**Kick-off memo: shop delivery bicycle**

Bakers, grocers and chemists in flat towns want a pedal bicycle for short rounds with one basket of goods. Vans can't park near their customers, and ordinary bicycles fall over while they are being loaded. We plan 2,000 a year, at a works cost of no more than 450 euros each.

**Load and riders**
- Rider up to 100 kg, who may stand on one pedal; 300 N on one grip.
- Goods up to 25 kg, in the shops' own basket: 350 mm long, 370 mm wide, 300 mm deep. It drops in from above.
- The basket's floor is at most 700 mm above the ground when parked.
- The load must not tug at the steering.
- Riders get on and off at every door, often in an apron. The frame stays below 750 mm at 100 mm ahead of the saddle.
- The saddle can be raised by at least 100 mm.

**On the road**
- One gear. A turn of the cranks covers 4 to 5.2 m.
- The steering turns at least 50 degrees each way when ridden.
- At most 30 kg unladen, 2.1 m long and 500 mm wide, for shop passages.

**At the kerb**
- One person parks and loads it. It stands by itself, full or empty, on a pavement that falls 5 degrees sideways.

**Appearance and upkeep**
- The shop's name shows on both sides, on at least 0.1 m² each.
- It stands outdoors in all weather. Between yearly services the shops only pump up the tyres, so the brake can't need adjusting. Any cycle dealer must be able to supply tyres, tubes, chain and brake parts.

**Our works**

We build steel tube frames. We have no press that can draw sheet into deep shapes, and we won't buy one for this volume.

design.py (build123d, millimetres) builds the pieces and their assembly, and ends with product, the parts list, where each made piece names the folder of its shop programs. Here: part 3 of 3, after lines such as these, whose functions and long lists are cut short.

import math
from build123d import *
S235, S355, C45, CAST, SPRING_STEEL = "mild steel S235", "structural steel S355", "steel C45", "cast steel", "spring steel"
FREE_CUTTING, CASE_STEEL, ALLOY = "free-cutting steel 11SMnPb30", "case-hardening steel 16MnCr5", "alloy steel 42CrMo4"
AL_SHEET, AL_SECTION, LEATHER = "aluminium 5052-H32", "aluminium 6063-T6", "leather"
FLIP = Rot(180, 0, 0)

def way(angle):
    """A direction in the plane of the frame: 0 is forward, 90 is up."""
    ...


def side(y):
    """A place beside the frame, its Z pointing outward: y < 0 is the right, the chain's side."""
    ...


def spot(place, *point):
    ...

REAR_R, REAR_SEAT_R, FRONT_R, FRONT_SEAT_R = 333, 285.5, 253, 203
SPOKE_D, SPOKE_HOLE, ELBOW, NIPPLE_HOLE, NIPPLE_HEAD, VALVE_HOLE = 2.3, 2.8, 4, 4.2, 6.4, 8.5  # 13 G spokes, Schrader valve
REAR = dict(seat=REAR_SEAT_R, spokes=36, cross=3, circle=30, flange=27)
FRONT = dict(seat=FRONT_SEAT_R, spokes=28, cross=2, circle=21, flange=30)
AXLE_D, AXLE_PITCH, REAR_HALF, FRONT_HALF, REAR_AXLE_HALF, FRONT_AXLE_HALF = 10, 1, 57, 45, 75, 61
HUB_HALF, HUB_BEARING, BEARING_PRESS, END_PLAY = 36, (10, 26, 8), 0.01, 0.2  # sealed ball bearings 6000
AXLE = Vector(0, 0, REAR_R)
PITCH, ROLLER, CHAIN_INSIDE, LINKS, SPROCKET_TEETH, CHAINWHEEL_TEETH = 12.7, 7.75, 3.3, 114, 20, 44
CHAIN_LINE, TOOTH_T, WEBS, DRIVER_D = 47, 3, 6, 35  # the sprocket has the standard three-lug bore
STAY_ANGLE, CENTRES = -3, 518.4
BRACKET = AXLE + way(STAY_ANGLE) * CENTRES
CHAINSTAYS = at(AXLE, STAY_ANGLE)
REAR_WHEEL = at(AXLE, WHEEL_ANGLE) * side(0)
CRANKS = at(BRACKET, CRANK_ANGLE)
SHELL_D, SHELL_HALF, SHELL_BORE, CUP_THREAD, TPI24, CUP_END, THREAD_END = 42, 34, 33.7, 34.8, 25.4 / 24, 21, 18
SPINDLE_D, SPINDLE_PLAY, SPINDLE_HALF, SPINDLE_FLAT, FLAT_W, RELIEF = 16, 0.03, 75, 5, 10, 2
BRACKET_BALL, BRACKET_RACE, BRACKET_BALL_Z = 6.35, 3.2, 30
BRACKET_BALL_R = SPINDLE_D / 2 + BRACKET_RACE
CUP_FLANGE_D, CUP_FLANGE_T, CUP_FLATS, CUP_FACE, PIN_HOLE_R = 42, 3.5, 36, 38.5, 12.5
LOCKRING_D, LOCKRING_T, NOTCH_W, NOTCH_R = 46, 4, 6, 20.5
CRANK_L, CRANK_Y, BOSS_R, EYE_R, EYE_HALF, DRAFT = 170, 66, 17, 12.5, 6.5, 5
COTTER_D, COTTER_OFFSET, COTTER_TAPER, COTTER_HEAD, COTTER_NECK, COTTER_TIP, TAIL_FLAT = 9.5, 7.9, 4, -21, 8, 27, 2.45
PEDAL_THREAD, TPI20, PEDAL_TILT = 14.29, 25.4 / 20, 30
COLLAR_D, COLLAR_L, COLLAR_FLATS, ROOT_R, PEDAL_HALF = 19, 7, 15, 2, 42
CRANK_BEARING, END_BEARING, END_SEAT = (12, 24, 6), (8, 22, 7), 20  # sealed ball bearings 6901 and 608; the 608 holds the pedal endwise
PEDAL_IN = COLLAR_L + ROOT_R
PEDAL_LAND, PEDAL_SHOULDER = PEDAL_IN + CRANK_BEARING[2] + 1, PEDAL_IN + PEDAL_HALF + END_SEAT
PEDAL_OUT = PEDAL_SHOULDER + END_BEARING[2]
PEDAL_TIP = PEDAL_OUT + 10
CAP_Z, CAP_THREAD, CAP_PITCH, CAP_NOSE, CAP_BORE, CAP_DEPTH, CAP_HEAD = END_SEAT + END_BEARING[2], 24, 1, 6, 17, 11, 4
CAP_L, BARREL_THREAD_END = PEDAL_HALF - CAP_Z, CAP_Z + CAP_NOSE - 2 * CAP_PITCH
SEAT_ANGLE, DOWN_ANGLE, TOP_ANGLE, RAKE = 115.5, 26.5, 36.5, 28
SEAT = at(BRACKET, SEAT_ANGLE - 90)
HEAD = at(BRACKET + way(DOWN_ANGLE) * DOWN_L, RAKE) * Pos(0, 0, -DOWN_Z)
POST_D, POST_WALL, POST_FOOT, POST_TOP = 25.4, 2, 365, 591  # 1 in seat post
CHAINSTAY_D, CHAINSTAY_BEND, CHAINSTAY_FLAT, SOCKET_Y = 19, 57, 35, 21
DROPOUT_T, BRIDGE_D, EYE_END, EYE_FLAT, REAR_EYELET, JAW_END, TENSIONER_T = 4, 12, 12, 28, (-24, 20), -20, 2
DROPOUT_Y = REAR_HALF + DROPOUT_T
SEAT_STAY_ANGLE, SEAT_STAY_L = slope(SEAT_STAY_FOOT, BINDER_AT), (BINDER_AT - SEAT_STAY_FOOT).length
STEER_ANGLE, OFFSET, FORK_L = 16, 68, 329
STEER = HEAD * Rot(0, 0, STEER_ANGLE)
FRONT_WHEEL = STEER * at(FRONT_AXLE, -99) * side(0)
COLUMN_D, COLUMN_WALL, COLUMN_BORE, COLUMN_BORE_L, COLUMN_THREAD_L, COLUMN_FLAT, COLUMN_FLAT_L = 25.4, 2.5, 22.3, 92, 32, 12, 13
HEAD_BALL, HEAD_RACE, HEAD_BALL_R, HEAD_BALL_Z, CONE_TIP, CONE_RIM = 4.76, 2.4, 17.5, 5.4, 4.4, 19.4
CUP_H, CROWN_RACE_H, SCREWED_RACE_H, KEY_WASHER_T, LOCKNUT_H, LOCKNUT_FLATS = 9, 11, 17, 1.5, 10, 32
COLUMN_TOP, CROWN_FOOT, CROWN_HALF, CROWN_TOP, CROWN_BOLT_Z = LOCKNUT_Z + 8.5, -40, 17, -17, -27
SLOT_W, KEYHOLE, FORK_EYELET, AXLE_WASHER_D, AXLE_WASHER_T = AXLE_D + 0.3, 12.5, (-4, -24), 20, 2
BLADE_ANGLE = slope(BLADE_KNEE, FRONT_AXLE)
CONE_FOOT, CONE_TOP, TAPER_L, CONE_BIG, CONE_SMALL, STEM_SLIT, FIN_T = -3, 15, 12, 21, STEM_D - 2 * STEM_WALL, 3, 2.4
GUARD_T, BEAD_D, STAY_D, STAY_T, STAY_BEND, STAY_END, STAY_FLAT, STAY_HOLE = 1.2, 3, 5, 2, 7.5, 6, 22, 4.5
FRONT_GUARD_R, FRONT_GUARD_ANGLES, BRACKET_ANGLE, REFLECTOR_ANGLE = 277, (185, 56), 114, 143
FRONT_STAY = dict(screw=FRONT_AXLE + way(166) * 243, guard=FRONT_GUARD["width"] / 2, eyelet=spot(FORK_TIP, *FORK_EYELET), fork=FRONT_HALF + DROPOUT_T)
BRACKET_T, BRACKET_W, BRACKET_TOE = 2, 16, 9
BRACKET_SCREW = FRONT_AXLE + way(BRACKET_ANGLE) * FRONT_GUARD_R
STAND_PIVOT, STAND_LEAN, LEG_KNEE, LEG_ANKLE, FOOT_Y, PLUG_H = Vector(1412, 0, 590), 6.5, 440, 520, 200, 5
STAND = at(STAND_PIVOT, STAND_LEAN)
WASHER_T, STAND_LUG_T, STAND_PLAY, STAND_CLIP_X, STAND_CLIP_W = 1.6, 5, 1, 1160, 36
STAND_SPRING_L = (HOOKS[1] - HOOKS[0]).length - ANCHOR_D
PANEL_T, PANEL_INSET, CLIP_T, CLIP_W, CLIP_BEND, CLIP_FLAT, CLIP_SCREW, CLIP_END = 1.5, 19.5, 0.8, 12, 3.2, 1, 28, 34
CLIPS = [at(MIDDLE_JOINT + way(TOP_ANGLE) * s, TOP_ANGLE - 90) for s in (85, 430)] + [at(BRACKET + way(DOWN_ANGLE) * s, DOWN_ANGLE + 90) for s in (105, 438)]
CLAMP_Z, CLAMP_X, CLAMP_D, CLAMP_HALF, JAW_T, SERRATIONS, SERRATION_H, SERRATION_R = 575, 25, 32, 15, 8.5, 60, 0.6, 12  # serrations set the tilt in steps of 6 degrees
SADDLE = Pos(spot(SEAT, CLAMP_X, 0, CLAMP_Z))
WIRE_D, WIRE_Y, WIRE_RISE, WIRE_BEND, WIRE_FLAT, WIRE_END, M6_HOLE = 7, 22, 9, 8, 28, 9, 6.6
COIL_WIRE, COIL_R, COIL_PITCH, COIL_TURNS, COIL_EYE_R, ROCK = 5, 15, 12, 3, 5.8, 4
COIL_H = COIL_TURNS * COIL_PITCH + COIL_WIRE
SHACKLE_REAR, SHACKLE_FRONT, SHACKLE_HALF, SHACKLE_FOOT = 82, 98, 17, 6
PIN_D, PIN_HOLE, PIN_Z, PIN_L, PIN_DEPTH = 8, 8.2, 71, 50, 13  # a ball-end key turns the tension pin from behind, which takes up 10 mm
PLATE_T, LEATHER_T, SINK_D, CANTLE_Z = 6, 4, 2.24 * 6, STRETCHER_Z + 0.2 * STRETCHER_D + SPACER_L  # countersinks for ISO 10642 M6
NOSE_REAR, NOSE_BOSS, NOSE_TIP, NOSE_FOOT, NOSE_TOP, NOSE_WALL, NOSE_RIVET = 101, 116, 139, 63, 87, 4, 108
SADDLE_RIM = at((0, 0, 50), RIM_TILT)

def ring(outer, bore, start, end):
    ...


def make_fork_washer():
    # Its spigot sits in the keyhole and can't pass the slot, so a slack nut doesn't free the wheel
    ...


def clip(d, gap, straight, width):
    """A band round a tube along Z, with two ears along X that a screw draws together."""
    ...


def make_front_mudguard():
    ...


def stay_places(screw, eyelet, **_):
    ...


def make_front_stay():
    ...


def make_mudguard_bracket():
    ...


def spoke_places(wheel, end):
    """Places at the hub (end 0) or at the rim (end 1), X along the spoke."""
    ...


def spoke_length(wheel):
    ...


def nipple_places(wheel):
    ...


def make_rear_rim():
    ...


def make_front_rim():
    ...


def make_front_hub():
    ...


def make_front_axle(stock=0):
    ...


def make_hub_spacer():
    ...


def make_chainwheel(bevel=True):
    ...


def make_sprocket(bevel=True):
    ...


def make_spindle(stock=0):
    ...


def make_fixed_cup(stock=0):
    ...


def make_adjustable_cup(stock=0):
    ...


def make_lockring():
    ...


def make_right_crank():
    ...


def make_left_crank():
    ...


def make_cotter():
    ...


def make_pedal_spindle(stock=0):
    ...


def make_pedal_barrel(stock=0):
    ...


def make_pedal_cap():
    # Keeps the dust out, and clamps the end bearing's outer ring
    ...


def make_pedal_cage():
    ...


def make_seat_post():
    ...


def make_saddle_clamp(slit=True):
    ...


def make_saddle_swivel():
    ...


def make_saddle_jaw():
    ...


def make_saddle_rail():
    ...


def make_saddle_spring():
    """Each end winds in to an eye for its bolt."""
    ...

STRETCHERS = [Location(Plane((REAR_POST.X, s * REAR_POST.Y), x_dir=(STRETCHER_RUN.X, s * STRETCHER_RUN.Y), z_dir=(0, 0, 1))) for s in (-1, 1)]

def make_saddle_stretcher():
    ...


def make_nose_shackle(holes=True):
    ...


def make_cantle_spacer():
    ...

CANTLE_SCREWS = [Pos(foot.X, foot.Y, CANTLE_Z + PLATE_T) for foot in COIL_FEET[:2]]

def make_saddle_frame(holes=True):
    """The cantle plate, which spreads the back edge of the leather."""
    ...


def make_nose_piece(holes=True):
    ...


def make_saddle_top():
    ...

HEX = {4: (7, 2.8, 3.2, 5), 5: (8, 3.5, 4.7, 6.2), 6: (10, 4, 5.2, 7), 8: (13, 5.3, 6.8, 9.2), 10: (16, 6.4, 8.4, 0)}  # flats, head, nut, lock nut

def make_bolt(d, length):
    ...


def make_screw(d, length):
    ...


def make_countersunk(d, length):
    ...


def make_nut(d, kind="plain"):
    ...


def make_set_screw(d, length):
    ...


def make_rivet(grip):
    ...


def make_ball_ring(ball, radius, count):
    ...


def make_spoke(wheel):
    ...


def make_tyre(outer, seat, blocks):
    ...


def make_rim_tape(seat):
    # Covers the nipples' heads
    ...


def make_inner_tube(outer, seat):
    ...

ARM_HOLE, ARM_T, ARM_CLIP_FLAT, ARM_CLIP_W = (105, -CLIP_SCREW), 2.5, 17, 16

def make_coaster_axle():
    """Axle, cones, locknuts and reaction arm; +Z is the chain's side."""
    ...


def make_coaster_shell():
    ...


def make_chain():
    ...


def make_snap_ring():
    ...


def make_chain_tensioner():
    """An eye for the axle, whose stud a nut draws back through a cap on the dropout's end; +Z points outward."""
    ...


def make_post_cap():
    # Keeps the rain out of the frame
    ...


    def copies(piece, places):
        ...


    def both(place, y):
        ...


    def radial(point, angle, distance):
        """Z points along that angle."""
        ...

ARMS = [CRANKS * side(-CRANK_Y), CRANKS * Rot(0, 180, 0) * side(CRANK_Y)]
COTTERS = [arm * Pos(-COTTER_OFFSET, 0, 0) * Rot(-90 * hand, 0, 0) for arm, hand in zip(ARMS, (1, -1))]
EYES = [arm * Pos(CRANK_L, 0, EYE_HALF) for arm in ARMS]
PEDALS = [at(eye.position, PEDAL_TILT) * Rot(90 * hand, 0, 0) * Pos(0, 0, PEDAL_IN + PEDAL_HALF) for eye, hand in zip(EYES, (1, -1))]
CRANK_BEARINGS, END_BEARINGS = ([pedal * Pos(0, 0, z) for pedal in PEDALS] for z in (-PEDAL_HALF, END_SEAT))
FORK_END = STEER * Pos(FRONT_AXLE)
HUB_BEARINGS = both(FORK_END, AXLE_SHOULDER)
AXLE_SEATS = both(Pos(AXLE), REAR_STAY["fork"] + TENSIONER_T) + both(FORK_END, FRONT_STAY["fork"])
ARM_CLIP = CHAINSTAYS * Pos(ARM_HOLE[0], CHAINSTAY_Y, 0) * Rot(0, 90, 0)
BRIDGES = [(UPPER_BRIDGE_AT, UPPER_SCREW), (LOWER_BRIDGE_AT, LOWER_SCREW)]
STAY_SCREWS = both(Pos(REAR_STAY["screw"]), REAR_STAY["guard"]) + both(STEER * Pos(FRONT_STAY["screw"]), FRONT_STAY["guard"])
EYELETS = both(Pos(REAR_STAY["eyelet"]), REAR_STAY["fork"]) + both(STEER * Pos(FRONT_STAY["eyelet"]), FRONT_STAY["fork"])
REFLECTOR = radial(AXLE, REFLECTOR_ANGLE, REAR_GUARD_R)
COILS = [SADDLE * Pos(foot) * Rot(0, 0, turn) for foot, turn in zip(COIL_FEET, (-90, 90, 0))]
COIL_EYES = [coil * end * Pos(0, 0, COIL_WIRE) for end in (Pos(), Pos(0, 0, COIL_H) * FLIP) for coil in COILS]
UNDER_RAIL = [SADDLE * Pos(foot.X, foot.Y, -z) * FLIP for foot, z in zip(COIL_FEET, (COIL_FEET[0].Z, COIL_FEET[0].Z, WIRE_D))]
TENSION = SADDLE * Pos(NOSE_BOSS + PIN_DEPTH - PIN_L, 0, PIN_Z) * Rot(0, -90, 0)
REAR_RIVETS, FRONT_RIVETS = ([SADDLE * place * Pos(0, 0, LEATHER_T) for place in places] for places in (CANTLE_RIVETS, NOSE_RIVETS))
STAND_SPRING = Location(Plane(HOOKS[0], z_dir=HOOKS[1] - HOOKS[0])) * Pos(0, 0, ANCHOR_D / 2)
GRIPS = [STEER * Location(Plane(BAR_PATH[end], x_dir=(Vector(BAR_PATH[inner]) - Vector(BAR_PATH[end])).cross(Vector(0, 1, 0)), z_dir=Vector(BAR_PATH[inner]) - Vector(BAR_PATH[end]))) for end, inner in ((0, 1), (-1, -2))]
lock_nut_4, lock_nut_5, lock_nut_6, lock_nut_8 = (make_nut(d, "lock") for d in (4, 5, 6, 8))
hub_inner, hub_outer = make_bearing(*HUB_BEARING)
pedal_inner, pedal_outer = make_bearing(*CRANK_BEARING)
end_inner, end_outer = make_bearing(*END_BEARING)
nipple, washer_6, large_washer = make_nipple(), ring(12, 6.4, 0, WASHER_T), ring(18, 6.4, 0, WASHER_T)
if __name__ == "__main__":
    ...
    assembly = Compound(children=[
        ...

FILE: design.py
        REFLECTOR * Pos(0, 0, -GUARD_T) * FLIP * lock_nut_5,  # Reflector nut-1
        STEER * make_front_mudguard(),  # Front mudguard-1
        *copies(make_front_stay(), [STEER * place for place in stay_places(**FRONT_STAY)]),  # Front stay

        *copies(make_screw(4, 10), [place * Pos(0, 0, -GUARD_T) * FLIP for place in STAY_SCREWS]),  # Stay screw
        *copies(lock_nut_4, [place * Pos(0, 0, STAY_T) for place in STAY_SCREWS]),  # Stay nut
        *copies(make_screw(4, 12), [place * Pos(0, 0, -DROPOUT_T) * FLIP for place in EYELETS]),  # Eyelet screw
        *copies(lock_nut_4, [place * Pos(0, 0, STAY_T) for place in EYELETS]),  # Eyelet nut
        STEER * make_mudguard_bracket(),  # Mudguard bracket-1
        STEER * radial(BRACKET_SCREW, BRACKET_ANGLE + 180, GUARD_T) * make_screw(5, 12),  # Bracket screw-1
        STEER * radial(BRACKET_SCREW, BRACKET_ANGLE, BRACKET_T) * lock_nut_5,  # Bracket nut-1

        STEER * radial(Vector(0, 0, CROWN_BOLT_Z), 0, CROWN_HALF) * make_bolt(6, 45),  # Crown bolt-1
        STEER * radial(Vector(0, 0, CROWN_BOLT_Z), 180, CROWN_HALF + BRACKET_T) * lock_nut_6,  # Crown nut-1
        REAR_WHEEL * make_rear_rim(),  # Rear rim-1
        REAR_WHEEL * make_tyre(REAR_R, REAR_SEAT_R, 90),  # Rear tyre-1
        REAR_WHEEL * make_rim_tape(REAR_SEAT_R),  # Rear rim tape-1
        REAR_WHEEL * make_inner_tube(REAR_R, REAR_SEAT_R),  # Rear inner tube-1
        *copies(make_spoke(REAR), [REAR_WHEEL * place for place in spoke_places(REAR, 0)]),  # Rear spoke
        *copies(nipple, [REAR_WHEEL * place for place in nipple_places(REAR)]),  # Rear nipple
        REAR_WHEEL * make_coaster_shell(),  # Coaster shell-1
        CHAINSTAYS * side(0) * make_coaster_axle(),  # Coaster axle-1
        REAR_WHEEL * Pos(0, 0, CHAIN_LINE) * make_sprocket(),  # Sprocket-1
        REAR_WHEEL * Pos(0, 0, CHAIN_LINE + TOOTH_T / 2) * make_snap_ring(),  # Snap ring-1
        ARM_CLIP * clip(CHAINSTAY_D, ARM_T, ARM_CLIP_FLAT, ARM_CLIP_W),  # Arm clip-1
        ARM_CLIP * Pos(CLIP_SCREW, 0, 0) * side(ARM_T / 2 + CLIP_T) * make_screw(5, 12),  # Arm screw-1
        ARM_CLIP * Pos(CLIP_SCREW, 0, 0) * side(-ARM_T / 2 - CLIP_T) * lock_nut_5,  # Arm nut-1
        FRONT_WHEEL * make_front_rim(),  # Front rim-1
        FRONT_WHEEL * make_tyre(FRONT_R, FRONT_SEAT_R, 0),  # Front tyre-1
        FRONT_WHEEL * make_rim_tape(FRONT_SEAT_R),  # Front rim tape-1
        FRONT_WHEEL * make_inner_tube(FRONT_R, FRONT_SEAT_R),  # Front inner tube-1
        *copies(make_spoke(FRONT), [FRONT_WHEEL * place for place in spoke_places(FRONT, 0)]),  # Front spoke
        *copies(nipple, [FRONT_WHEEL * place for place in nipple_places(FRONT)]),  # Front nipple
        FRONT_WHEEL * make_front_hub(),  # Front hub-1
        FRONT_WHEEL * make_front_axle(),  # Front axle-1
        *copies(hub_inner, HUB_BEARINGS),  # Hub bearing inner ring
        *copies(hub_outer, HUB_BEARINGS),  # Hub bearing outer ring
        *copies(make_hub_spacer(), both(FORK_END, HUB_HALF)),  # Hub spacer
        *copies(make_nut(AXLE_D, "thin"), both(FORK_END, FRONT_HALF - 5)),  # Hub locknut
        *copies(make_chain_tensioner(), both(CHAINSTAYS, DROPOUT_Y)),  # Chain tensioner
        *copies(ring(AXLE_WASHER_D, 10.5, 0, AXLE_WASHER_T), AXLE_SEATS[:2]),  # Axle washer
        *copies(make_fork_washer(), AXLE_SEATS[2:]),  # Fork washer
        *copies(make_nut(AXLE_D), [place * Pos(0, 0, AXLE_WASHER_T) for place in AXLE_SEATS]),  # Axle nut
        Pos(BRACKET) * side(0) * make_fixed_cup(),  # Fixed cup-1
        Pos(BRACKET) * side(0) * FLIP * make_adjustable_cup(),  # Adjustable cup-1
        Pos(BRACKET) * side(SHELL_HALF) * make_lockring(),  # Lockring-1
        *copies(make_ball_ring(BRACKET_BALL, BRACKET_BALL_R, 9), both(Pos(BRACKET), BRACKET_BALL_Z)),  # Bracket ball ring
        CRANKS * side(0) * Rot(0, 0, COTTER_TAPER) * make_spindle(),  # Spindle-1
        ARMS[0] * make_right_crank(),  # Right crank-1
        ARMS[1] * make_left_crank(),  # Left crank-1
        CRANKS * side(-CHAIN_LINE) * make_chainwheel(),  # Chainwheel-1
        *copies(make_cotter(), COTTERS),  # Cotter
        *copies(washer_6, [place * Pos(0, 0, BOSS_R) for place in COTTERS]),  # Cotter washer
        *copies(lock_nut_6, [place * Pos(0, 0, BOSS_R + WASHER_T) for place in COTTERS]),  # Cotter nut
        CHAINSTAYS * side(-CHAIN_LINE) * make_chain(),  # Chain-1
        EYES[0] * make_pedal_spindle(),  # Right pedal spindle-1
        EYES[1] * make_pedal_spindle(),  # Left pedal spindle-1
        *copies(make_pedal_barrel(), PEDALS),  # Pedal barrel
        *copies(make_pedal_cage(), [pedal * Rot(0, turn, 0) for pedal in PEDALS for turn in (0, 180)]),  # Pedal cage
        *copies(pedal_inner, CRANK_BEARINGS),  # Pedal bearing inner ring
        *copies(pedal_outer, CRANK_BEARINGS),  # Pedal bearing outer ring
        *copies(end_inner, END_BEARINGS),  # End bearing inner ring
        *copies(end_outer, END_BEARINGS),  # End bearing outer ring
        *copies(make_pedal_cap(), [pedal * Pos(0, 0, CAP_Z) for pedal in PEDALS]),  # Pedal cap
        *copies(washer_6, [eye * Pos(0, 0, PEDAL_OUT) for eye in EYES]),  # Pedal washer
        *copies(lock_nut_6, [eye * Pos(0, 0, PEDAL_OUT + WASHER_T) for eye in EYES]),  # Pedal nut
        SEAT * make_seat_post(),  # Seat post-1
        SEAT * Pos(0, 0, POST_TOP) * make_post_cap(),  # Post cap-1
        SEAT * Pos(0, 0, CLAMP_Z) * make_saddle_clamp(),  # Saddle clamp-1
        *copies(make_saddle_swivel(), both(SADDLE, WIRE_Y)),  # Saddle swivel
        *copies(make_saddle_jaw(), both(SADDLE, WIRE_Y)),  # Saddle jaw
        *copies(make_saddle_rail(), [SADDLE, SADDLE * FLIP]),  # Saddle rail
        *copies(make_saddle_spring(), COILS),  # Saddle spring
        *copies(large_washer, [*COIL_EYES, *UNDER_RAIL, COILS[2] * FLIP]),  # Coil washer
        *copies(make_nut(6), [eye * Pos(0, 0, WASHER_T) for eye in COIL_EYES]),  # Coil nut
        *copies(make_bolt(6, 20), [*(place * Pos(0, 0, WASHER_T) for place in UNDER_RAIL[:2]), COILS[2] * Pos(0, 0, COIL_H + SHACKLE_FOOT)]),  # Coil bolt
        UNDER_RAIL[2] * Pos(0, 0, WASHER_T) * make_bolt(6, 30),  # Nose bolt-1
        *copies(make_saddle_stretcher(), [SADDLE * place for place in STRETCHERS]),  # Saddle stretcher
        *copies(make_cantle_spacer(), [SADDLE * place * Pos(0, 0, -PLATE_T) * FLIP for place in CANTLE_SCREWS]),  # Cantle spacer
        *copies(make_countersunk(6, 35), [SADDLE * place for place in CANTLE_SCREWS]),  # Cantle screw
        SADDLE * make_saddle_frame(),  # Saddle frame-1
        SADDLE * make_nose_shackle(),  # Nose shackle-1
        SADDLE * make_nose_piece(),  # Nose piece-1
        TENSION * make_set_screw(PIN_D, PIN_L),  # Tension pin-1
        SADDLE * make_saddle_top(),  # Saddle top-1
        *copies(make_rivet(PLATE_T + LEATHER_T), REAR_RIVETS),  # Saddle rivet
        *copies(make_rivet(NOSE_WALL + LEATHER_T), FRONT_RIVETS),  # Nose rivet
    ])

    def toward(place, x=0, y=0, z=1):
        return list(spot(place, x, y, z) - place.position)

    def each(name, count):
        return [f"{name}-{k + 1}" for k in range(count)]

    def named(*names):
        return [name if name[-1].isdigit() or name[0] == "@" else name + "-1" for name in names]

    def put(names, direction=None, travel=30, **more):
        return {"put": named(*names.split(", ")), **({"from": list(direction), "travel": travel} if direction else {}), **more}

    def fit(name, places, travel=30, first=1):
        """Copy after copy, each along the Z of its place."""
        return [put(f"{name}-{first + k}", toward(place), travel) for k, place in enumerate(places)]

    def pair(name, travel=30, place=Pos(), first=1):
        """The right copy from the right, the left from the left."""
        return fit(name, both(place, 1), travel, first)

    def group(name, *steps):
        return {"group": name, "steps": list(steps)}

    def thread(male, d, pitch, start, end, x=0):
        return {"male": male, "d": d, "pitch": pitch, "from": [x, 0, start], "to": [x, 0, end]}

    def made(material, finish, *names, **more):
        return {name: {"folder": name.lower().replace(" ", "_"), "material": material, "finish": finish, **more} for name in names}

    def bought(kind, *names, **more):
        return {name: {"bought": kind, **more} for name in names}

    def fastener(kind, *names):
        return bought(kind, *names, finish="zinc flake")

    def joined(how, first, *others):
        return [[*named(first, other), how] for other in others]

    def wheel_steps(end, hub, sizes, place):
        return [put(f"{end} rim"), hub, *[put(name, in_place="threaded") for name in each(f"{end} spoke", sizes["spokes"])],
                *fit(f"{end} nipple", [place * seat for seat in nipple_places(sizes)], 25),
                *[put(f"{end} {name}", in_place="opened") for name in ("rim tape", "inner tube", "tyre")]]  # stretched and levered over the rim

    def wheel_copies(end, sizes):
        return named(f"{end} rim", f"{end} rim tape", f"{end} tyre", f"{end} inner tube") + each(f"{end} spoke", sizes["spokes"]) + each(f"{end} nipple", sizes["spokes"])

    def stay_steps(end, axle, first):
        screws = [put(f"Stay screw-{first + k}", path=[toward(place, z=-14), list((axle.position - place.position) / 3)]) for k, place in enumerate(STAY_SCREWS[first - 1:first + 1])]
        return [*pair(f"{end} stay", 30, axle), *screws, *pair("Stay nut", 30, axle, first), *pair("Eyelet screw", 20, axle * FLIP, first), *pair("Eyelet nut", 30, axle, first)]

    def pedal_copies(k):
        return [f"{name}-{k}" for name in ("Pedal barrel", "Pedal cap", "Pedal bearing outer ring", "End bearing outer ring")] + [f"Pedal cage-{2 * k - n}" for n in (0, 1)]

    def pedal_steps(k, hand):
        out, back = toward(EYES[k - 1]), toward(EYES[k - 1], z=-1)
        bearing = "{0} bearing inner ring-{1}, {0} bearing outer ring-{1}".format
        return [group(f"{hand} pedal", put(f"Pedal barrel-{k}"), put(f"Pedal cage-{2 * k - 1}", back, 100), put(f"Pedal cage-{2 * k}", out, 100),
                      put(bearing("Pedal", k), back), put(bearing("End", k), out), put(f"{hand} pedal spindle", back, 110), *[put(f"Pedal {name}-{k}", out) for name in ("washer", "nut", "cap")]),
                put(f"@{hand} pedal", out)]

    def eye_steps(k):
        """Washer and nut go in between the coil's turns, at half its height."""
        eye, inside = COIL_EYES[k - 1], COIL_H / 2 - COIL_WIRE
        return [put(f"Coil {name}-{k}", path=[toward(eye, z=inside - middle), toward(eye, 60, 0, 0)]) for name, middle in (("washer", WASHER_T / 2), ("nut", WASHER_T + HEX[6][2] / 2))]

    def hinge(name, on, moves, place, **more):
        return {"name": name, "type": "hinge", "on": on, "moves": moves, "at": list(place.position), "axis": toward(place), **more}

    LEFT, RIGHT, ABOVE, BELOW, AHEAD = (0, 1, 0), (0, -1, 0), (0, 0, 1), (0, 0, -1), (1, 0, 0)
    HEAD_UP, HEAD_DOWN, SEAT_UP = toward(HEAD), toward(HEAD, z=-1), toward(SEAT)
    BACK, FORK_OPEN = -way(STAY_ANGLE), toward(STEER, *way(BLADE_ANGLE))
    BLACK, FOLD = "black paint", 90 + STAND_LEAN
    HUB, CHAIN = "coaster brake hub, 36 holes, 114 wide, axle M10 x 1", "roller chain 1/2 x 1/8 in, 114 links"

    product = {
        "name": "Delivery bicycle",
        "yearly": 2000,
        "pieces": {
            # The fixed cup and its end of the shell, the left crank and its pedal spindle have left-hand threads
            **made(S355, BLACK, "Head tube", "Seat tube", "Top tube", "Down tube", "Chainstay", "Seat stay", "Seat stay bridge", "Chainstay bridge", "Dropout", "Fork blade", "Fork end", "Stem",
                   "Handlebar", "Carrier hoop", "Right rail", "Left rail", "Centre rail", "Cross tube", "Stand leg", "Stand lug", "Stop pin", "Spring anchor", "Saddle frame"),
            **made(CAST, BLACK, "Upper head lug", "Lower head lug", "Middle lug", "Seat lug", "Fork crown", "Stem lug", "Saddle clamp", "Saddle swivel", "Saddle jaw", "Nose piece"),
            **made(CAST, BLACK, "Nose shackle", threads=[{"male": False, "d": PIN_D, "pitch": 1.25, "from": [SHACKLE_REAR, 0, PIN_Z], "to": [SHACKLE_FRONT, 0, PIN_Z]}]),
            **made(CAST, BLACK, "Bracket shell", threads=[{"male": False, "d": CUP_THREAD, "pitch": TPI24, "from": [0, s * SHELL_HALF, 0], "to": [0, s * THREAD_END, 0]} for s in (-1, 1)]),
            **made(S355, BLACK, "Fork column", threads=[thread(True, COLUMN_D, TPI24, COLUMN_TOP, COLUMN_TOP - COLUMN_THREAD_L)]),
            **made(CASE_STEEL, "blackened steel", "Head race", "Crown race"),
            **made(CASE_STEEL, "blackened steel", "Screwed race", threads=[thread(False, COLUMN_D, TPI24, CONE_TIP, SCREWED_RACE_H)]),
            **made(S235, "zinc steel", "Keyed washer"),
            **made(FREE_CUTTING, "chrome", "Head locknut", threads=[thread(False, COLUMN_D, TPI24, 0, LOCKNUT_H)]),
            **made(CAST, "zinc steel", "Expander cone", threads=[thread(False, 8, 1.25, CONE_FOOT, CONE_TOP)]),
            **made(AL_SHEET, "white paint", "Sign panel"),
            **made(SPRING_STEEL, BLACK, "Panel clip", "Stand clip", flexible=True),
            **made(AL_SECTION, BLACK, "Rear mudguard", "Front mudguard", "Rear rim", "Front rim"),
            **made(S235, BLACK, "Rear stay", "Front stay", "Mudguard bracket"),
            **made(FREE_CUTTING, "zinc steel", "Front hub", "Hub spacer", "Fork washer", "Pivot bush", "Cantle spacer"),
            **made(ALLOY, "zinc steel", "Front axle", threads=[thread(True, AXLE_D, AXLE_PITCH, s * FRONT_AXLE_HALF, s * (HUB_HALF + 1)) for s in (-1, 1)]),
            **made(C45, "blackened steel", "Sprocket"),
            **made(S355, "chrome", "Chainwheel", "Pedal cage", "Seat post"),
            **made(S355, "chrome", "Pedal barrel", threads=[thread(False, CAP_THREAD, CAP_PITCH, PEDAL_HALF, BARREL_THREAD_END)]),
            **made(FREE_CUTTING, "chrome", "Pedal cap", threads=[thread(True, CAP_THREAD, CAP_PITCH, CAP_NOSE, CAP_L)]),
            **made(CASE_STEEL, "blackened steel", "Spindle"),

            **made(CASE_STEEL, "blackened steel", "Fixed cup", threads=[thread(True, CUP_THREAD, TPI24, CUP_END, SHELL_HALF - RELIEF)]),
            **made(CASE_STEEL, "blackened steel", "Adjustable cup", threads=[thread(True, CUP_THREAD, TPI24, CUP_END, CUP_FACE)]),
            **made(S235, "zinc steel", "Lockring", threads=[thread(False, CUP_THREAD, TPI24, 0, LOCKRING_T)]),
            **made(ALLOY, "chrome", "Right crank", "Left crank", threads=[thread(False, PEDAL_THREAD, TPI20, EYE_HALF, -EYE_HALF, CRANK_L)]),
            **made(ALLOY, "zinc steel", "Cotter", threads=[thread(True, 6, 1, COTTER_TIP, COTTER_NECK + 2)]),
            **made(ALLOY, "zinc steel", "Right pedal spindle", "Left pedal spindle",
                   threads=[thread(True, PEDAL_THREAD, TPI20, 1 - 2 * EYE_HALF, -RELIEF), thread(True, 6, 1, PEDAL_TIP, PEDAL_OUT + RELIEF)]),
            **made(ALLOY, BLACK, "Saddle rail", "Saddle stretcher"),
            **made(SPRING_STEEL, BLACK, "Saddle spring", "Stand spring"),
            **made(LEATHER, "#a8642e leather", "Saddle top"),
            **bought("caged ball ring, 16 balls 3/16 in", "Head ball ring", material="steel", finish="steel"),
            **bought("caged ball ring, 9 balls 1/4 in", "Bracket ball ring", material="steel", finish="steel"),
            **bought("BEARING 6000-2RS", "Hub bearing inner ring", "Hub bearing outer ring", material="steel", finish="steel"),
            **bought("BEARING 6901-2RS", "Pedal bearing inner ring", "Pedal bearing outer ring", material="steel", finish="steel"),
            **bought("BEARING 608-2RS", "End bearing inner ring", "End bearing outer ring", material="steel", finish="steel"),

            **bought(HUB, "Coaster shell", material="steel", finish="grey steel", grams=600),
            **bought(HUB, "Coaster axle", material="steel", finish="grey steel", grams=330, threads=[thread(True, AXLE_D, AXLE_PITCH, s * REAR_AXLE_HALF, s * REAR_HALF) for s in (-1, 1)]),
            **bought("snap ring for a three-lug sprocket", "Snap ring", material="spring steel", finish="steel", flexible=True),
            **bought("brake arm clip 19 mm", "Arm clip", material="steel", finish=BLACK, flexible=True),
            **bought(CHAIN, "Chain", material="steel", finish="blackened steel"),
            **bought("chain tensioner for 10 mm axle", "Chain tensioner", material="steel", finish="zinc steel"),
            **bought("tyre 47-571 (26 x 1 3/4)", "Rear tyre", material="rubber", finish="black rubber", grams=900),
            **bought("tyre 50-406 (20 x 2)", "Front tyre", material="rubber", finish="black rubber", grams=700),
            **bought("rim tape 26 in x 12", "Rear rim tape", material="rubber", finish="black rubber"),
            **bought("rim tape 20 in x 12", "Front rim tape", material="rubber", finish="black rubber"),
            **bought("inner tube 26 in with valve", "Rear inner tube", material="butyl rubber", finish="black rubber", grams=200, flexible=True),
            **bought("inner tube 20 in with valve", "Front inner tube", material="butyl rubber", finish="black rubber", grams=160, flexible=True),
            **{f"{end} spoke": {"bought": f"spoke 13 G x {spoke_length(sizes):.0f}", "material": "stainless steel", "finish": "grey steel", "flexible": True,
                                "threads": [{"male": True, "d": SPOKE_D, "pitch": 0.45, "from": [spoke_length(sizes), 0, 0], "to": [spoke_length(sizes) - 14, 0, 14 * ELBOW / spoke_length(sizes)]}]}
               for end, sizes in (("Rear", REAR), ("Front", FRONT))},
            **bought("spoke nipple 13 G", "Rear nipple", "Front nipple", material="brass", finish="nickel", threads=[thread(False, SPOKE_D, 0.45, -13, 1.4)]),
            **bought("handlebar grip 22.2", "Grip", material="rubber", finish="black rubber"),
            **bought("bicycle bell with clamp 22.2", "Bell", material="steel", finish="chrome", grams=70),
            **bought("mudguard reflector 40 mm", "Reflector", material="ABS", finish="white plastic", threads=[thread(True, 5, 0.8, 0, -8)]),
            **bought("mudguard reflector 40 mm", "Reflector lens", material="acrylic", finish="#d8402e plastic"),
            **bought("tube end plug dia. 16", "Foot plug", material="rubber", finish="black rubber"),
            **bought("tube end cap dia. 25.4", "Post cap", material="rubber", finish="black rubber"),
            **bought("large washer ISO7093 M6, 18 x 1.6", "Coil washer", material="steel", finish="zinc flake"),
            **fastener("ISO4017 M6x20", "Coil bolt"), **fastener("ISO4017 M6x30", "Nose bolt"), **fastener("ISO10642 M6x35", "Cantle screw"), **fastener("ISO4032 M6", "Coil nut"),
            **fastener("ISO4026 M8x50", "Tension pin"),
            **fastener("ISO4017 M8x180", "Draw bolt"), **fastener("ISO4017 M8x75", "Long bolt"), **fastener("ISO4017 M8x55", "Binder bolt"),
            **fastener("ISO4017 M8x25", "Pivot bolt"), **fastener("ISO4017 M6x45", "Crown bolt"),
            **fastener("ISO7045 M5x12", "Panel screw", "Bracket screw", "Arm screw"), **fastener("ISO7045 M5x20", "Bridge screw"),
            **fastener("ISO7045 M4x10", "Stay screw"), **fastener("ISO7045 M4x12", "Eyelet screw"), **fastener("ISO7045 M4x25", "Stand clip screw"),
            **fastener("ISO7040 M8", "Lock nut", "Pivot nut"), **fastener("ISO7040 M6", "Crown nut", "Cotter nut", "Pedal nut"),
            **fastener("ISO7040 M5", "Panel nut", "Bridge nut", "Reflector nut", "Bracket nut", "Arm nut"), **fastener("ISO10511 M4", "Stand clip nut", "Stay nut", "Eyelet nut"),
            **fastener("ISO4032 M10x1", "Axle nut"), **fastener("ISO4035 M10x1", "Hub locknut"),
            **fastener("ISO7089 M10", "Axle washer"), **fastener("ISO7089 M8", "Washer"), **fastener("ISO7089 M6", "Cotter washer", "Pedal washer"),
            **bought("RIVET 4x10", "Saddle rivet", finish="copper"), **bought("RIVET 4x8", "Nose rivet", finish="copper"),
        },
        "bodies": {
            "frame": ["Head tube-1"],
            "steering": named("Fork column", "Fork crown", "Crown race", "Screwed race", "Keyed washer", "Head locknut", "Stem", "Stem lug", "Expander cone", "Draw bolt", "Handlebar", "Bell",
                              "Front mudguard", "Mudguard bracket", "Bracket screw", "Bracket nut", "Crown bolt", "Crown nut", "Front axle")
            + [copy for name in ("Fork blade", "Fork end", "Fork washer", "Grip", "Front stay", "Hub bearing inner ring", "Hub spacer", "Hub locknut") for copy in each(name, 2)]
            + [copy for name in ("Stay screw", "Stay nut", "Eyelet screw", "Eyelet nut", "Axle nut") for copy in each(name, 4)[2:]],
            "front wheel": wheel_copies("Front", FRONT) + ["Front hub-1"] + each("Hub bearing outer ring", 2),
            "rear wheel": wheel_copies("Rear", REAR) + named("Coaster shell", "Sprocket", "Snap ring"),
            "cranks": named("Spindle", "Right crank", "Left crank", "Chainwheel", "Right pedal spindle", "Left pedal spindle")
            + [copy for name in ("Cotter", "Cotter washer", "Cotter nut", "Pedal bearing inner ring", "End bearing inner ring", "Pedal washer", "Pedal nut") for copy in each(name, 2)],
            "right pedal": pedal_copies(1),
            "left pedal": pedal_copies(2),
            "stand": each("Stand leg", 2) + each("Foot plug", 2) + ["Cross tube-2", "Spring anchor-2"],
            "saddle": named("Saddle frame", "Saddle top", "Nose shackle", "Nose piece", "Tension pin", "Coil bolt-3") + each("Saddle rivet", 6) + each("Nose rivet", 3)
            + [copy for name in ("Saddle stretcher", "Cantle spacer", "Cantle screw") for copy in each(name, 2)] + each("Coil washer", 6)[3:] + each("Coil nut", 6)[3:],
        },
        "joins": [
            *joined("solder", "Bracket shell", "Seat tube", "Down tube", "Chainstay-1", "Chainstay-2"),
            *joined("solder", "Lower head lug", "Down tube", "Head tube"), *joined("solder", "Upper head lug", "Top tube", "Head tube"),
            *joined("solder", "Middle lug", "Top tube", "Seat tube"), *joined("solder", "Seat tube", "Seat lug", "Top tube"),
            *joined("solder", "Dropout-1", "Chainstay-1", "Seat stay-1"), *joined("solder", "Dropout-2", "Chainstay-2", "Seat stay-2"),
            *joined("solder", "Chainstay bridge", "Chainstay-1", "Chainstay-2"), *joined("solder", "Seat stay bridge", "Seat stay-1", "Seat stay-2"),
            *joined("solder", "Fork crown", "Fork column", "Fork blade-1", "Fork blade-2"), *joined("solder", "Stem lug", "Stem", "Handlebar"),
            *joined("solder", "Fork blade-1", "Fork end-1"), *joined("solder", "Fork blade-2", "Fork end-2"), *joined("solder", "Right crank", "Chainwheel"),
            *joined("solder", "Pedal barrel-1", "Pedal cage-1", "Pedal cage-2"), *joined("solder", "Pedal barrel-2", "Pedal cage-3", "Pedal cage-4"),
            *joined("solder", "Pedal cage-1", "Pedal cage-2"), *joined("solder", "Pedal cage-3", "Pedal cage-4"),
            *joined("weld", "Carrier hoop", "Right rail", "Left rail", "Centre rail"), *joined("weld", "Cross tube-1", "Right rail", "Left rail", "Centre rail"),
            *joined("weld", "Stand lug-1", "Right rail", "Stop pin-1"), *joined("weld", "Stand lug-2", "Left rail", "Stop pin-2"), *joined("weld", "Left rail", "Spring anchor-1"),
            *joined("weld", "Cross tube-2", "Stand leg-1", "Stand leg-2"), *joined("weld", "Stand leg-2", "Spring anchor-2"),
            *joined("press", "Head tube", "Head race-1", "Head race-2"), *joined("press", "Fork crown", "Crown race"), *joined("press", "Handlebar", "Grip-1", "Grip-2"),
            *joined("press", "Front hub", *each("Hub bearing outer ring", 2)),
            *[[f"Pedal barrel-{k}", f"{name} bearing outer ring-{k}", "press"] for k in (1, 2) for name in ("Pedal", "End")],
            *joined("press", "Stand leg-1", "Foot plug-1"), *joined("press", "Stand leg-2", "Foot plug-2"), *joined("press", "Seat post", "Post cap"),
            *joined("clamp", "Stem", "Fork column"),  # from inside: the draw bolt pulls the cone up, which spreads the slit stem
            *joined("clamp", "Seat post", "Seat lug", "Saddle clamp"), *joined("clamp", "Bell", "Handlebar"),
            *joined("clamp", "Top tube", "Panel clip-1", "Panel clip-2"), *joined("clamp", "Down tube", "Panel clip-3", "Panel clip-4"), *joined("clamp", "Arm clip", "Chainstay-2"),
            *joined("snap", "Snap ring", "Coaster shell"),
        ],
        "joints": [
            hinge("pedalling", "frame", "cranks", Pos(BRACKET) * side(1)),
            hinge("rear wheel", "frame", "rear wheel", Pos(AXLE) * side(1)),
            hinge("right pedal", "cranks", "right pedal", Pos(EYES[0].position) * side(1)),
            hinge("left pedal", "cranks", "left pedal", Pos(EYES[1].position) * side(1)),
            hinge("steering", "frame", "steering", HEAD, after={"stand": FOLD}, holds_by="hand"),
            hinge("front wheel", "steering", "front wheel", FORK_END * side(1)),
            hinge("stand", "frame", "stand", STAND * side(1), range=[0, FOLD], after={"steering": -STEER_ANGLE}, holds_by=["Stand clip-1", "Stand leg-2"]),
            # The coils give every way; under the rider the top rocks back about the one at the nose
            hinge("saddle", "frame", "saddle", Pos(spot(COILS[2], 0, 0, COIL_H / 2)) * side(-1), range=[0, ROCK], flexes="Saddle spring-3"),
        ],
        "stops": [{"joint": "stand", "at": 0, "between": ["Stand leg-1", "Stop pin-1"]}, {"joint": "stand", "at": FOLD, "between": ["Stand leg-2", "Stand clip-1"]}],
        # The sprocket sits on the hub's driver, which drives the shell forward, lets it coast, and brakes it when pedalled back
        "couples": [{"follows": "rear wheel", "drive": "pedalling", "between": ["Sprocket-1", "Chainwheel-1"], "belt": "Chain-1"}],
        "rolls": {"along": [1, 0, 0], "wheels": [["rear wheel", "Rear tyre-1"]], "driven_by": "rear wheel"},
        "bends": [["Stand clip-1", "Stand leg-2"]],
        "springs": [*[{"copy": f"Saddle spring-{k + 1}", "from": ["frame", list(coil.position)], "to": ["saddle", list(spot(coil, 0, 0, COIL_H))]} for k, coil in enumerate(COILS)],
                    {"copy": "Stand spring-1", "from": ["frame", list(STAND_SPRING.position)], "to": ["stand", list(spot(STAND_SPRING, 0, 0, STAND_SPRING_L))]}],
        "order": [
            put("Bracket shell"), put("Down tube", way(DOWN_ANGLE)), put("Lower head lug", way(DOWN_ANGLE), 40), put("Seat tube", SEAT_UP),
            group("top tube", put("Top tube"), put("Middle lug", -way(TOP_ANGLE), 40), put("Upper head lug", way(TOP_ANGLE), 40)), put("@top tube", SEAT_UP, 340),
            put("Head tube", HEAD_UP, 400), put("Seat lug", SEAT_UP), put("Chainstay-1, Chainstay-2", BACK), put("Chainstay bridge", path=[list(BACK * 150), [0, 0, -60]]),
            put("Dropout-1, Dropout-2", BACK, 60), *pair("Seat stay"), put("Seat stay bridge", path=[list(way(SEAT_STAY_ANGLE) * -150), [-80, 0, 40]]),
            put("Head race-1", HEAD_DOWN), put("Head race-2", HEAD_UP),
            group("fork", put("Fork crown"), put("Fork column", HEAD_UP, 50), put("Fork blade-1, Fork blade-2", HEAD_DOWN, 40), put("Fork end-1, Fork end-2", FORK_OPEN, 40),
                  put("Crown race", HEAD_UP, 440), put("Head ball ring-1", HEAD_UP, 440)),
            put("@fork", HEAD_DOWN, 450), *[put(name, HEAD_UP, 40) for name in ("Head ball ring-2", "Screwed race", "Keyed washer", "Head locknut")],
            put("Sign panel", RIGHT), *fit("Panel clip", [place * Rot(0, -90, 0) for place in CLIPS], 55),
            put(", ".join(each("Panel screw", 4)), RIGHT), put(", ".join(each("Panel nut", 4)), LEFT),
            put("Fixed cup", RIGHT), put("Bracket ball ring-1", LEFT, 80), put("Spindle", LEFT, 120), *[put(name, LEFT, 70) for name in ("Bracket ball ring-2", "Adjustable cup", "Lockring")],
            group("chainset", put("Right crank"), put("Chainwheel", LEFT)), put("@chainset", RIGHT, 40), put("Left crank", LEFT, 40),
            *fit("Cotter", [place * FLIP for place in COTTERS], 55), *fit("Cotter washer", COTTERS), *fit("Cotter nut", COTTERS),
            group("rear mudguard", put("Rear mudguard"), put("Reflector, Reflector lens", way(REFLECTOR_ANGLE)), put("Reflector nut", -way(REFLECTOR_ANGLE))),
            put("@rear mudguard", path=[[-30, 0, 0], [-300, 0, 0]]),
            *[step for k, (point, angle) in enumerate(BRIDGES) for step in (put(f"Bridge screw-{k + 1}", -way(angle)), put(f"Bridge nut-{k + 1}", way(angle), 12))],
            *stay_steps("Rear", Pos(AXLE), 1),
            group("rear wheel", *wheel_steps("Rear", put("Coaster shell, Coaster axle", RIGHT, 100), REAR, REAR_WHEEL), put("Sprocket", RIGHT, 40), put("Snap ring", RIGHT, 40)),
            put("@rear wheel", path=[list(BACK * (AXLE_D / 2 - JAW_END)), [-60, 0, -500]]), put("Chain", in_place="threaded"),
            *pair("Chain tensioner"), *pair("Axle washer"), *pair("Axle nut"), put("Arm clip", ABOVE, 50), put("Arm screw", LEFT), put("Arm nut", RIGHT, 12),
            group("front mudguard", put("Front mudguard"), put("Mudguard bracket", toward(STEER, *way(BRACKET_ANGLE))),
                  put("Bracket screw", toward(STEER, *-way(BRACKET_ANGLE))), put("Bracket nut", toward(STEER, *way(BRACKET_ANGLE)), 10)),
            put("@front mudguard", toward(STEER, -1, 0, -0.3), 300), put("Crown bolt", toward(STEER, 1, 0, 0), 50), put("Crown nut", toward(STEER, -1, 0, 0), 12),
            *stay_steps("Front", FORK_END, 3),
            group("front wheel", *wheel_steps("Front", put("Front hub", toward(FRONT_WHEEL), 80), FRONT, FRONT_WHEEL),
                  put("Hub bearing inner ring-1, Hub bearing outer ring-1", toward(HUB_BEARINGS[0])), put("Front axle", toward(HUB_BEARINGS[1]), 110),
                  put("Hub bearing inner ring-2, Hub bearing outer ring-2", toward(HUB_BEARINGS[1]), 45), *pair("Hub spacer", 40, STEER), *pair("Hub locknut", 40, STEER)),
            put("@front wheel", FORK_OPEN, 400), *pair("Fork washer", 30, STEER), *pair("Axle nut", 30, STEER, 3),
            group("carrier", put("Right rail"), put("Cross tube-1", LEFT), put("Left rail", LEFT), put("Centre rail", AHEAD), put("Carrier hoop", ABOVE),
                  put("Stand lug-1, Stand lug-2", BELOW), *pair("Stop pin"), put("Spring anchor-1", LEFT), put("Stand clip", in_place="opened"), put("Stand clip screw", LEFT), put("Stand clip nut", RIGHT),
                  group("stand", put("Stand leg-1"), put("Cross tube-2", LEFT), put("Stand leg-2", LEFT), put("Spring anchor-2", LEFT), put("Foot plug-1, Foot plug-2", toward(STAND, z=-1))),
                  put("@stand", toward(STAND, z=-1), 60), *pair("Pivot bush"), *pair("Pivot bolt"), put("Pivot nut-1", LEFT), put("Pivot nut-2", RIGHT), put("Stand spring", LEFT)),
            put("@carrier", toward(STAND), 950), put("Long bolt-1, Long bolt-2", RIGHT, 80), put("Washer-1, Washer-2", LEFT), put("Lock nut-1, Lock nut-2", LEFT),
            group("handlebar", put("Handlebar"), put("Stem lug", along="Handlebar-1"),  # slid on while the tube is straight, and brazed once it is bent
                  put("Stem", HEAD_DOWN), put("Expander cone", HEAD_DOWN), put("Draw bolt", HEAD_UP, 190),
                  put("Bell", along="Handlebar-1"),  # its clamp is opened and screwed shut round the bar
                  *fit("Grip", [place * FLIP for place in GRIPS], 105)),
            put("@handlebar", HEAD_UP, 100),
            group("saddle", put("Nose shackle"), *[put(f"Saddle stretcher-{k + 1}", toward(place, -1, 0, 0)) for k, place in enumerate(STRETCHERS)],
                  put("Saddle spring-3", BELOW), put("Coil bolt-3", ABOVE), *eye_steps(6), put("Tension pin", toward(TENSION), PIN_L),
                  group("cantle", put("Saddle frame"), put("Cantle screw-1, Cantle screw-2", ABOVE, 40), put("Cantle spacer-1, Cantle spacer-2", BELOW, 40)), put("@cantle", ABOVE),
                  put("Saddle spring-1, Saddle spring-2", BELOW), *eye_steps(4), *eye_steps(5),
                  put("Nose piece", AHEAD), put("Saddle top", toward(SADDLE_RIM), 60),
                  *fit("Saddle rivet", REAR_RIVETS), *fit("Nose rivet", FRONT_RIVETS), put("Coil washer-10", BELOW), put("Saddle rail-1", BELOW), put("Saddle rail-2", BELOW),
                  put("Coil washer-7, Coil washer-8, Coil washer-9", BELOW), put("Coil bolt-1, Coil bolt-2, Nose bolt", BELOW, 40), *eye_steps(1), *eye_steps(2), *eye_steps(3),
                  group("clip", put("Saddle clamp"), *pair("Saddle swivel")), put("@clip", (-1, 0, 0), 150), *pair("Saddle jaw"), put("Long bolt-3", RIGHT, 80), put("Washer-3", LEFT), put("Lock nut-3", LEFT)),
            put("Seat post", SEAT_UP, 210), put("Post cap", SEAT_UP), put("Binder bolt", RIGHT, 60), put("Washer-4", LEFT), put("Lock nut-4", LEFT), put("@saddle", SEAT_UP, 40),
            *pedal_steps(1, "Right"), *pedal_steps(2, "Left"),
        ],
        "show": [{"move": {"steering": -STEER_ANGLE}, "seconds": 0.6}, {"move": {"stand": FOLD}, "seconds": 1}, {"move": {"saddle": ROCK / 2}, "seconds": 0.4},
                 {"move": {"pedalling": 720, "right pedal": -720, "left pedal": -720, "front wheel": 2085}, "seconds": 3, "steady": True},
                 {"move": {"steering": -60}, "seconds": 0.7}, {"move": {"steering": 20}, "seconds": 0.8}],
        "carries": [{"on": ["Saddle top-1"], "newtons": 1000}, {"on": named("Right rail", "Left rail", "Centre rail"), "newtons": 250}],
        "seat": "Saddle top-1",
        "tolerances": {
            "Front hub": {"features": [{"at": [0, 0, s * (HUB_HALF - 4)], "size": "JS7"} for s in (-1, 1)]},
            "Front axle": {"features": [{"at": [AXLE_D / 2, 0, s * (HUB_HALF - 4)], "size": "h6"} for s in (-1, 1)]},
            "Pedal barrel": {"features": [{"at": [0, 0, z], "size": "JS7"} for z in (3 - PEDAL_HALF, END_SEAT + 3)]},
            **{f"{hand} pedal spindle": {"features": [{"at": [CRANK_BEARING[0] / 2, 0, PEDAL_IN + 3], "size": "js6"}, {"at": [END_BEARING[0] / 2, 0, PEDAL_SHOULDER + 3], "size": "h6"}]}
               for hand in ("Right", "Left")},
        },
        "spec": {"use": "bicycle, outdoor", "size": [1850, 460, 1060], "grams": 25800,
                 "work": [{"drive": "pedalling", "by": "foot", "out": "rear wheel", "travel": 360 * CHAINWHEEL_TEETH / SPROCKET_TEETH}],
                 "loads": [{"on": "Pedal barrel-1", "newtons": 1000, "way": BELOW}, {"on": "Handlebar-1", "newtons": 300, "way": BELOW}]},
    }
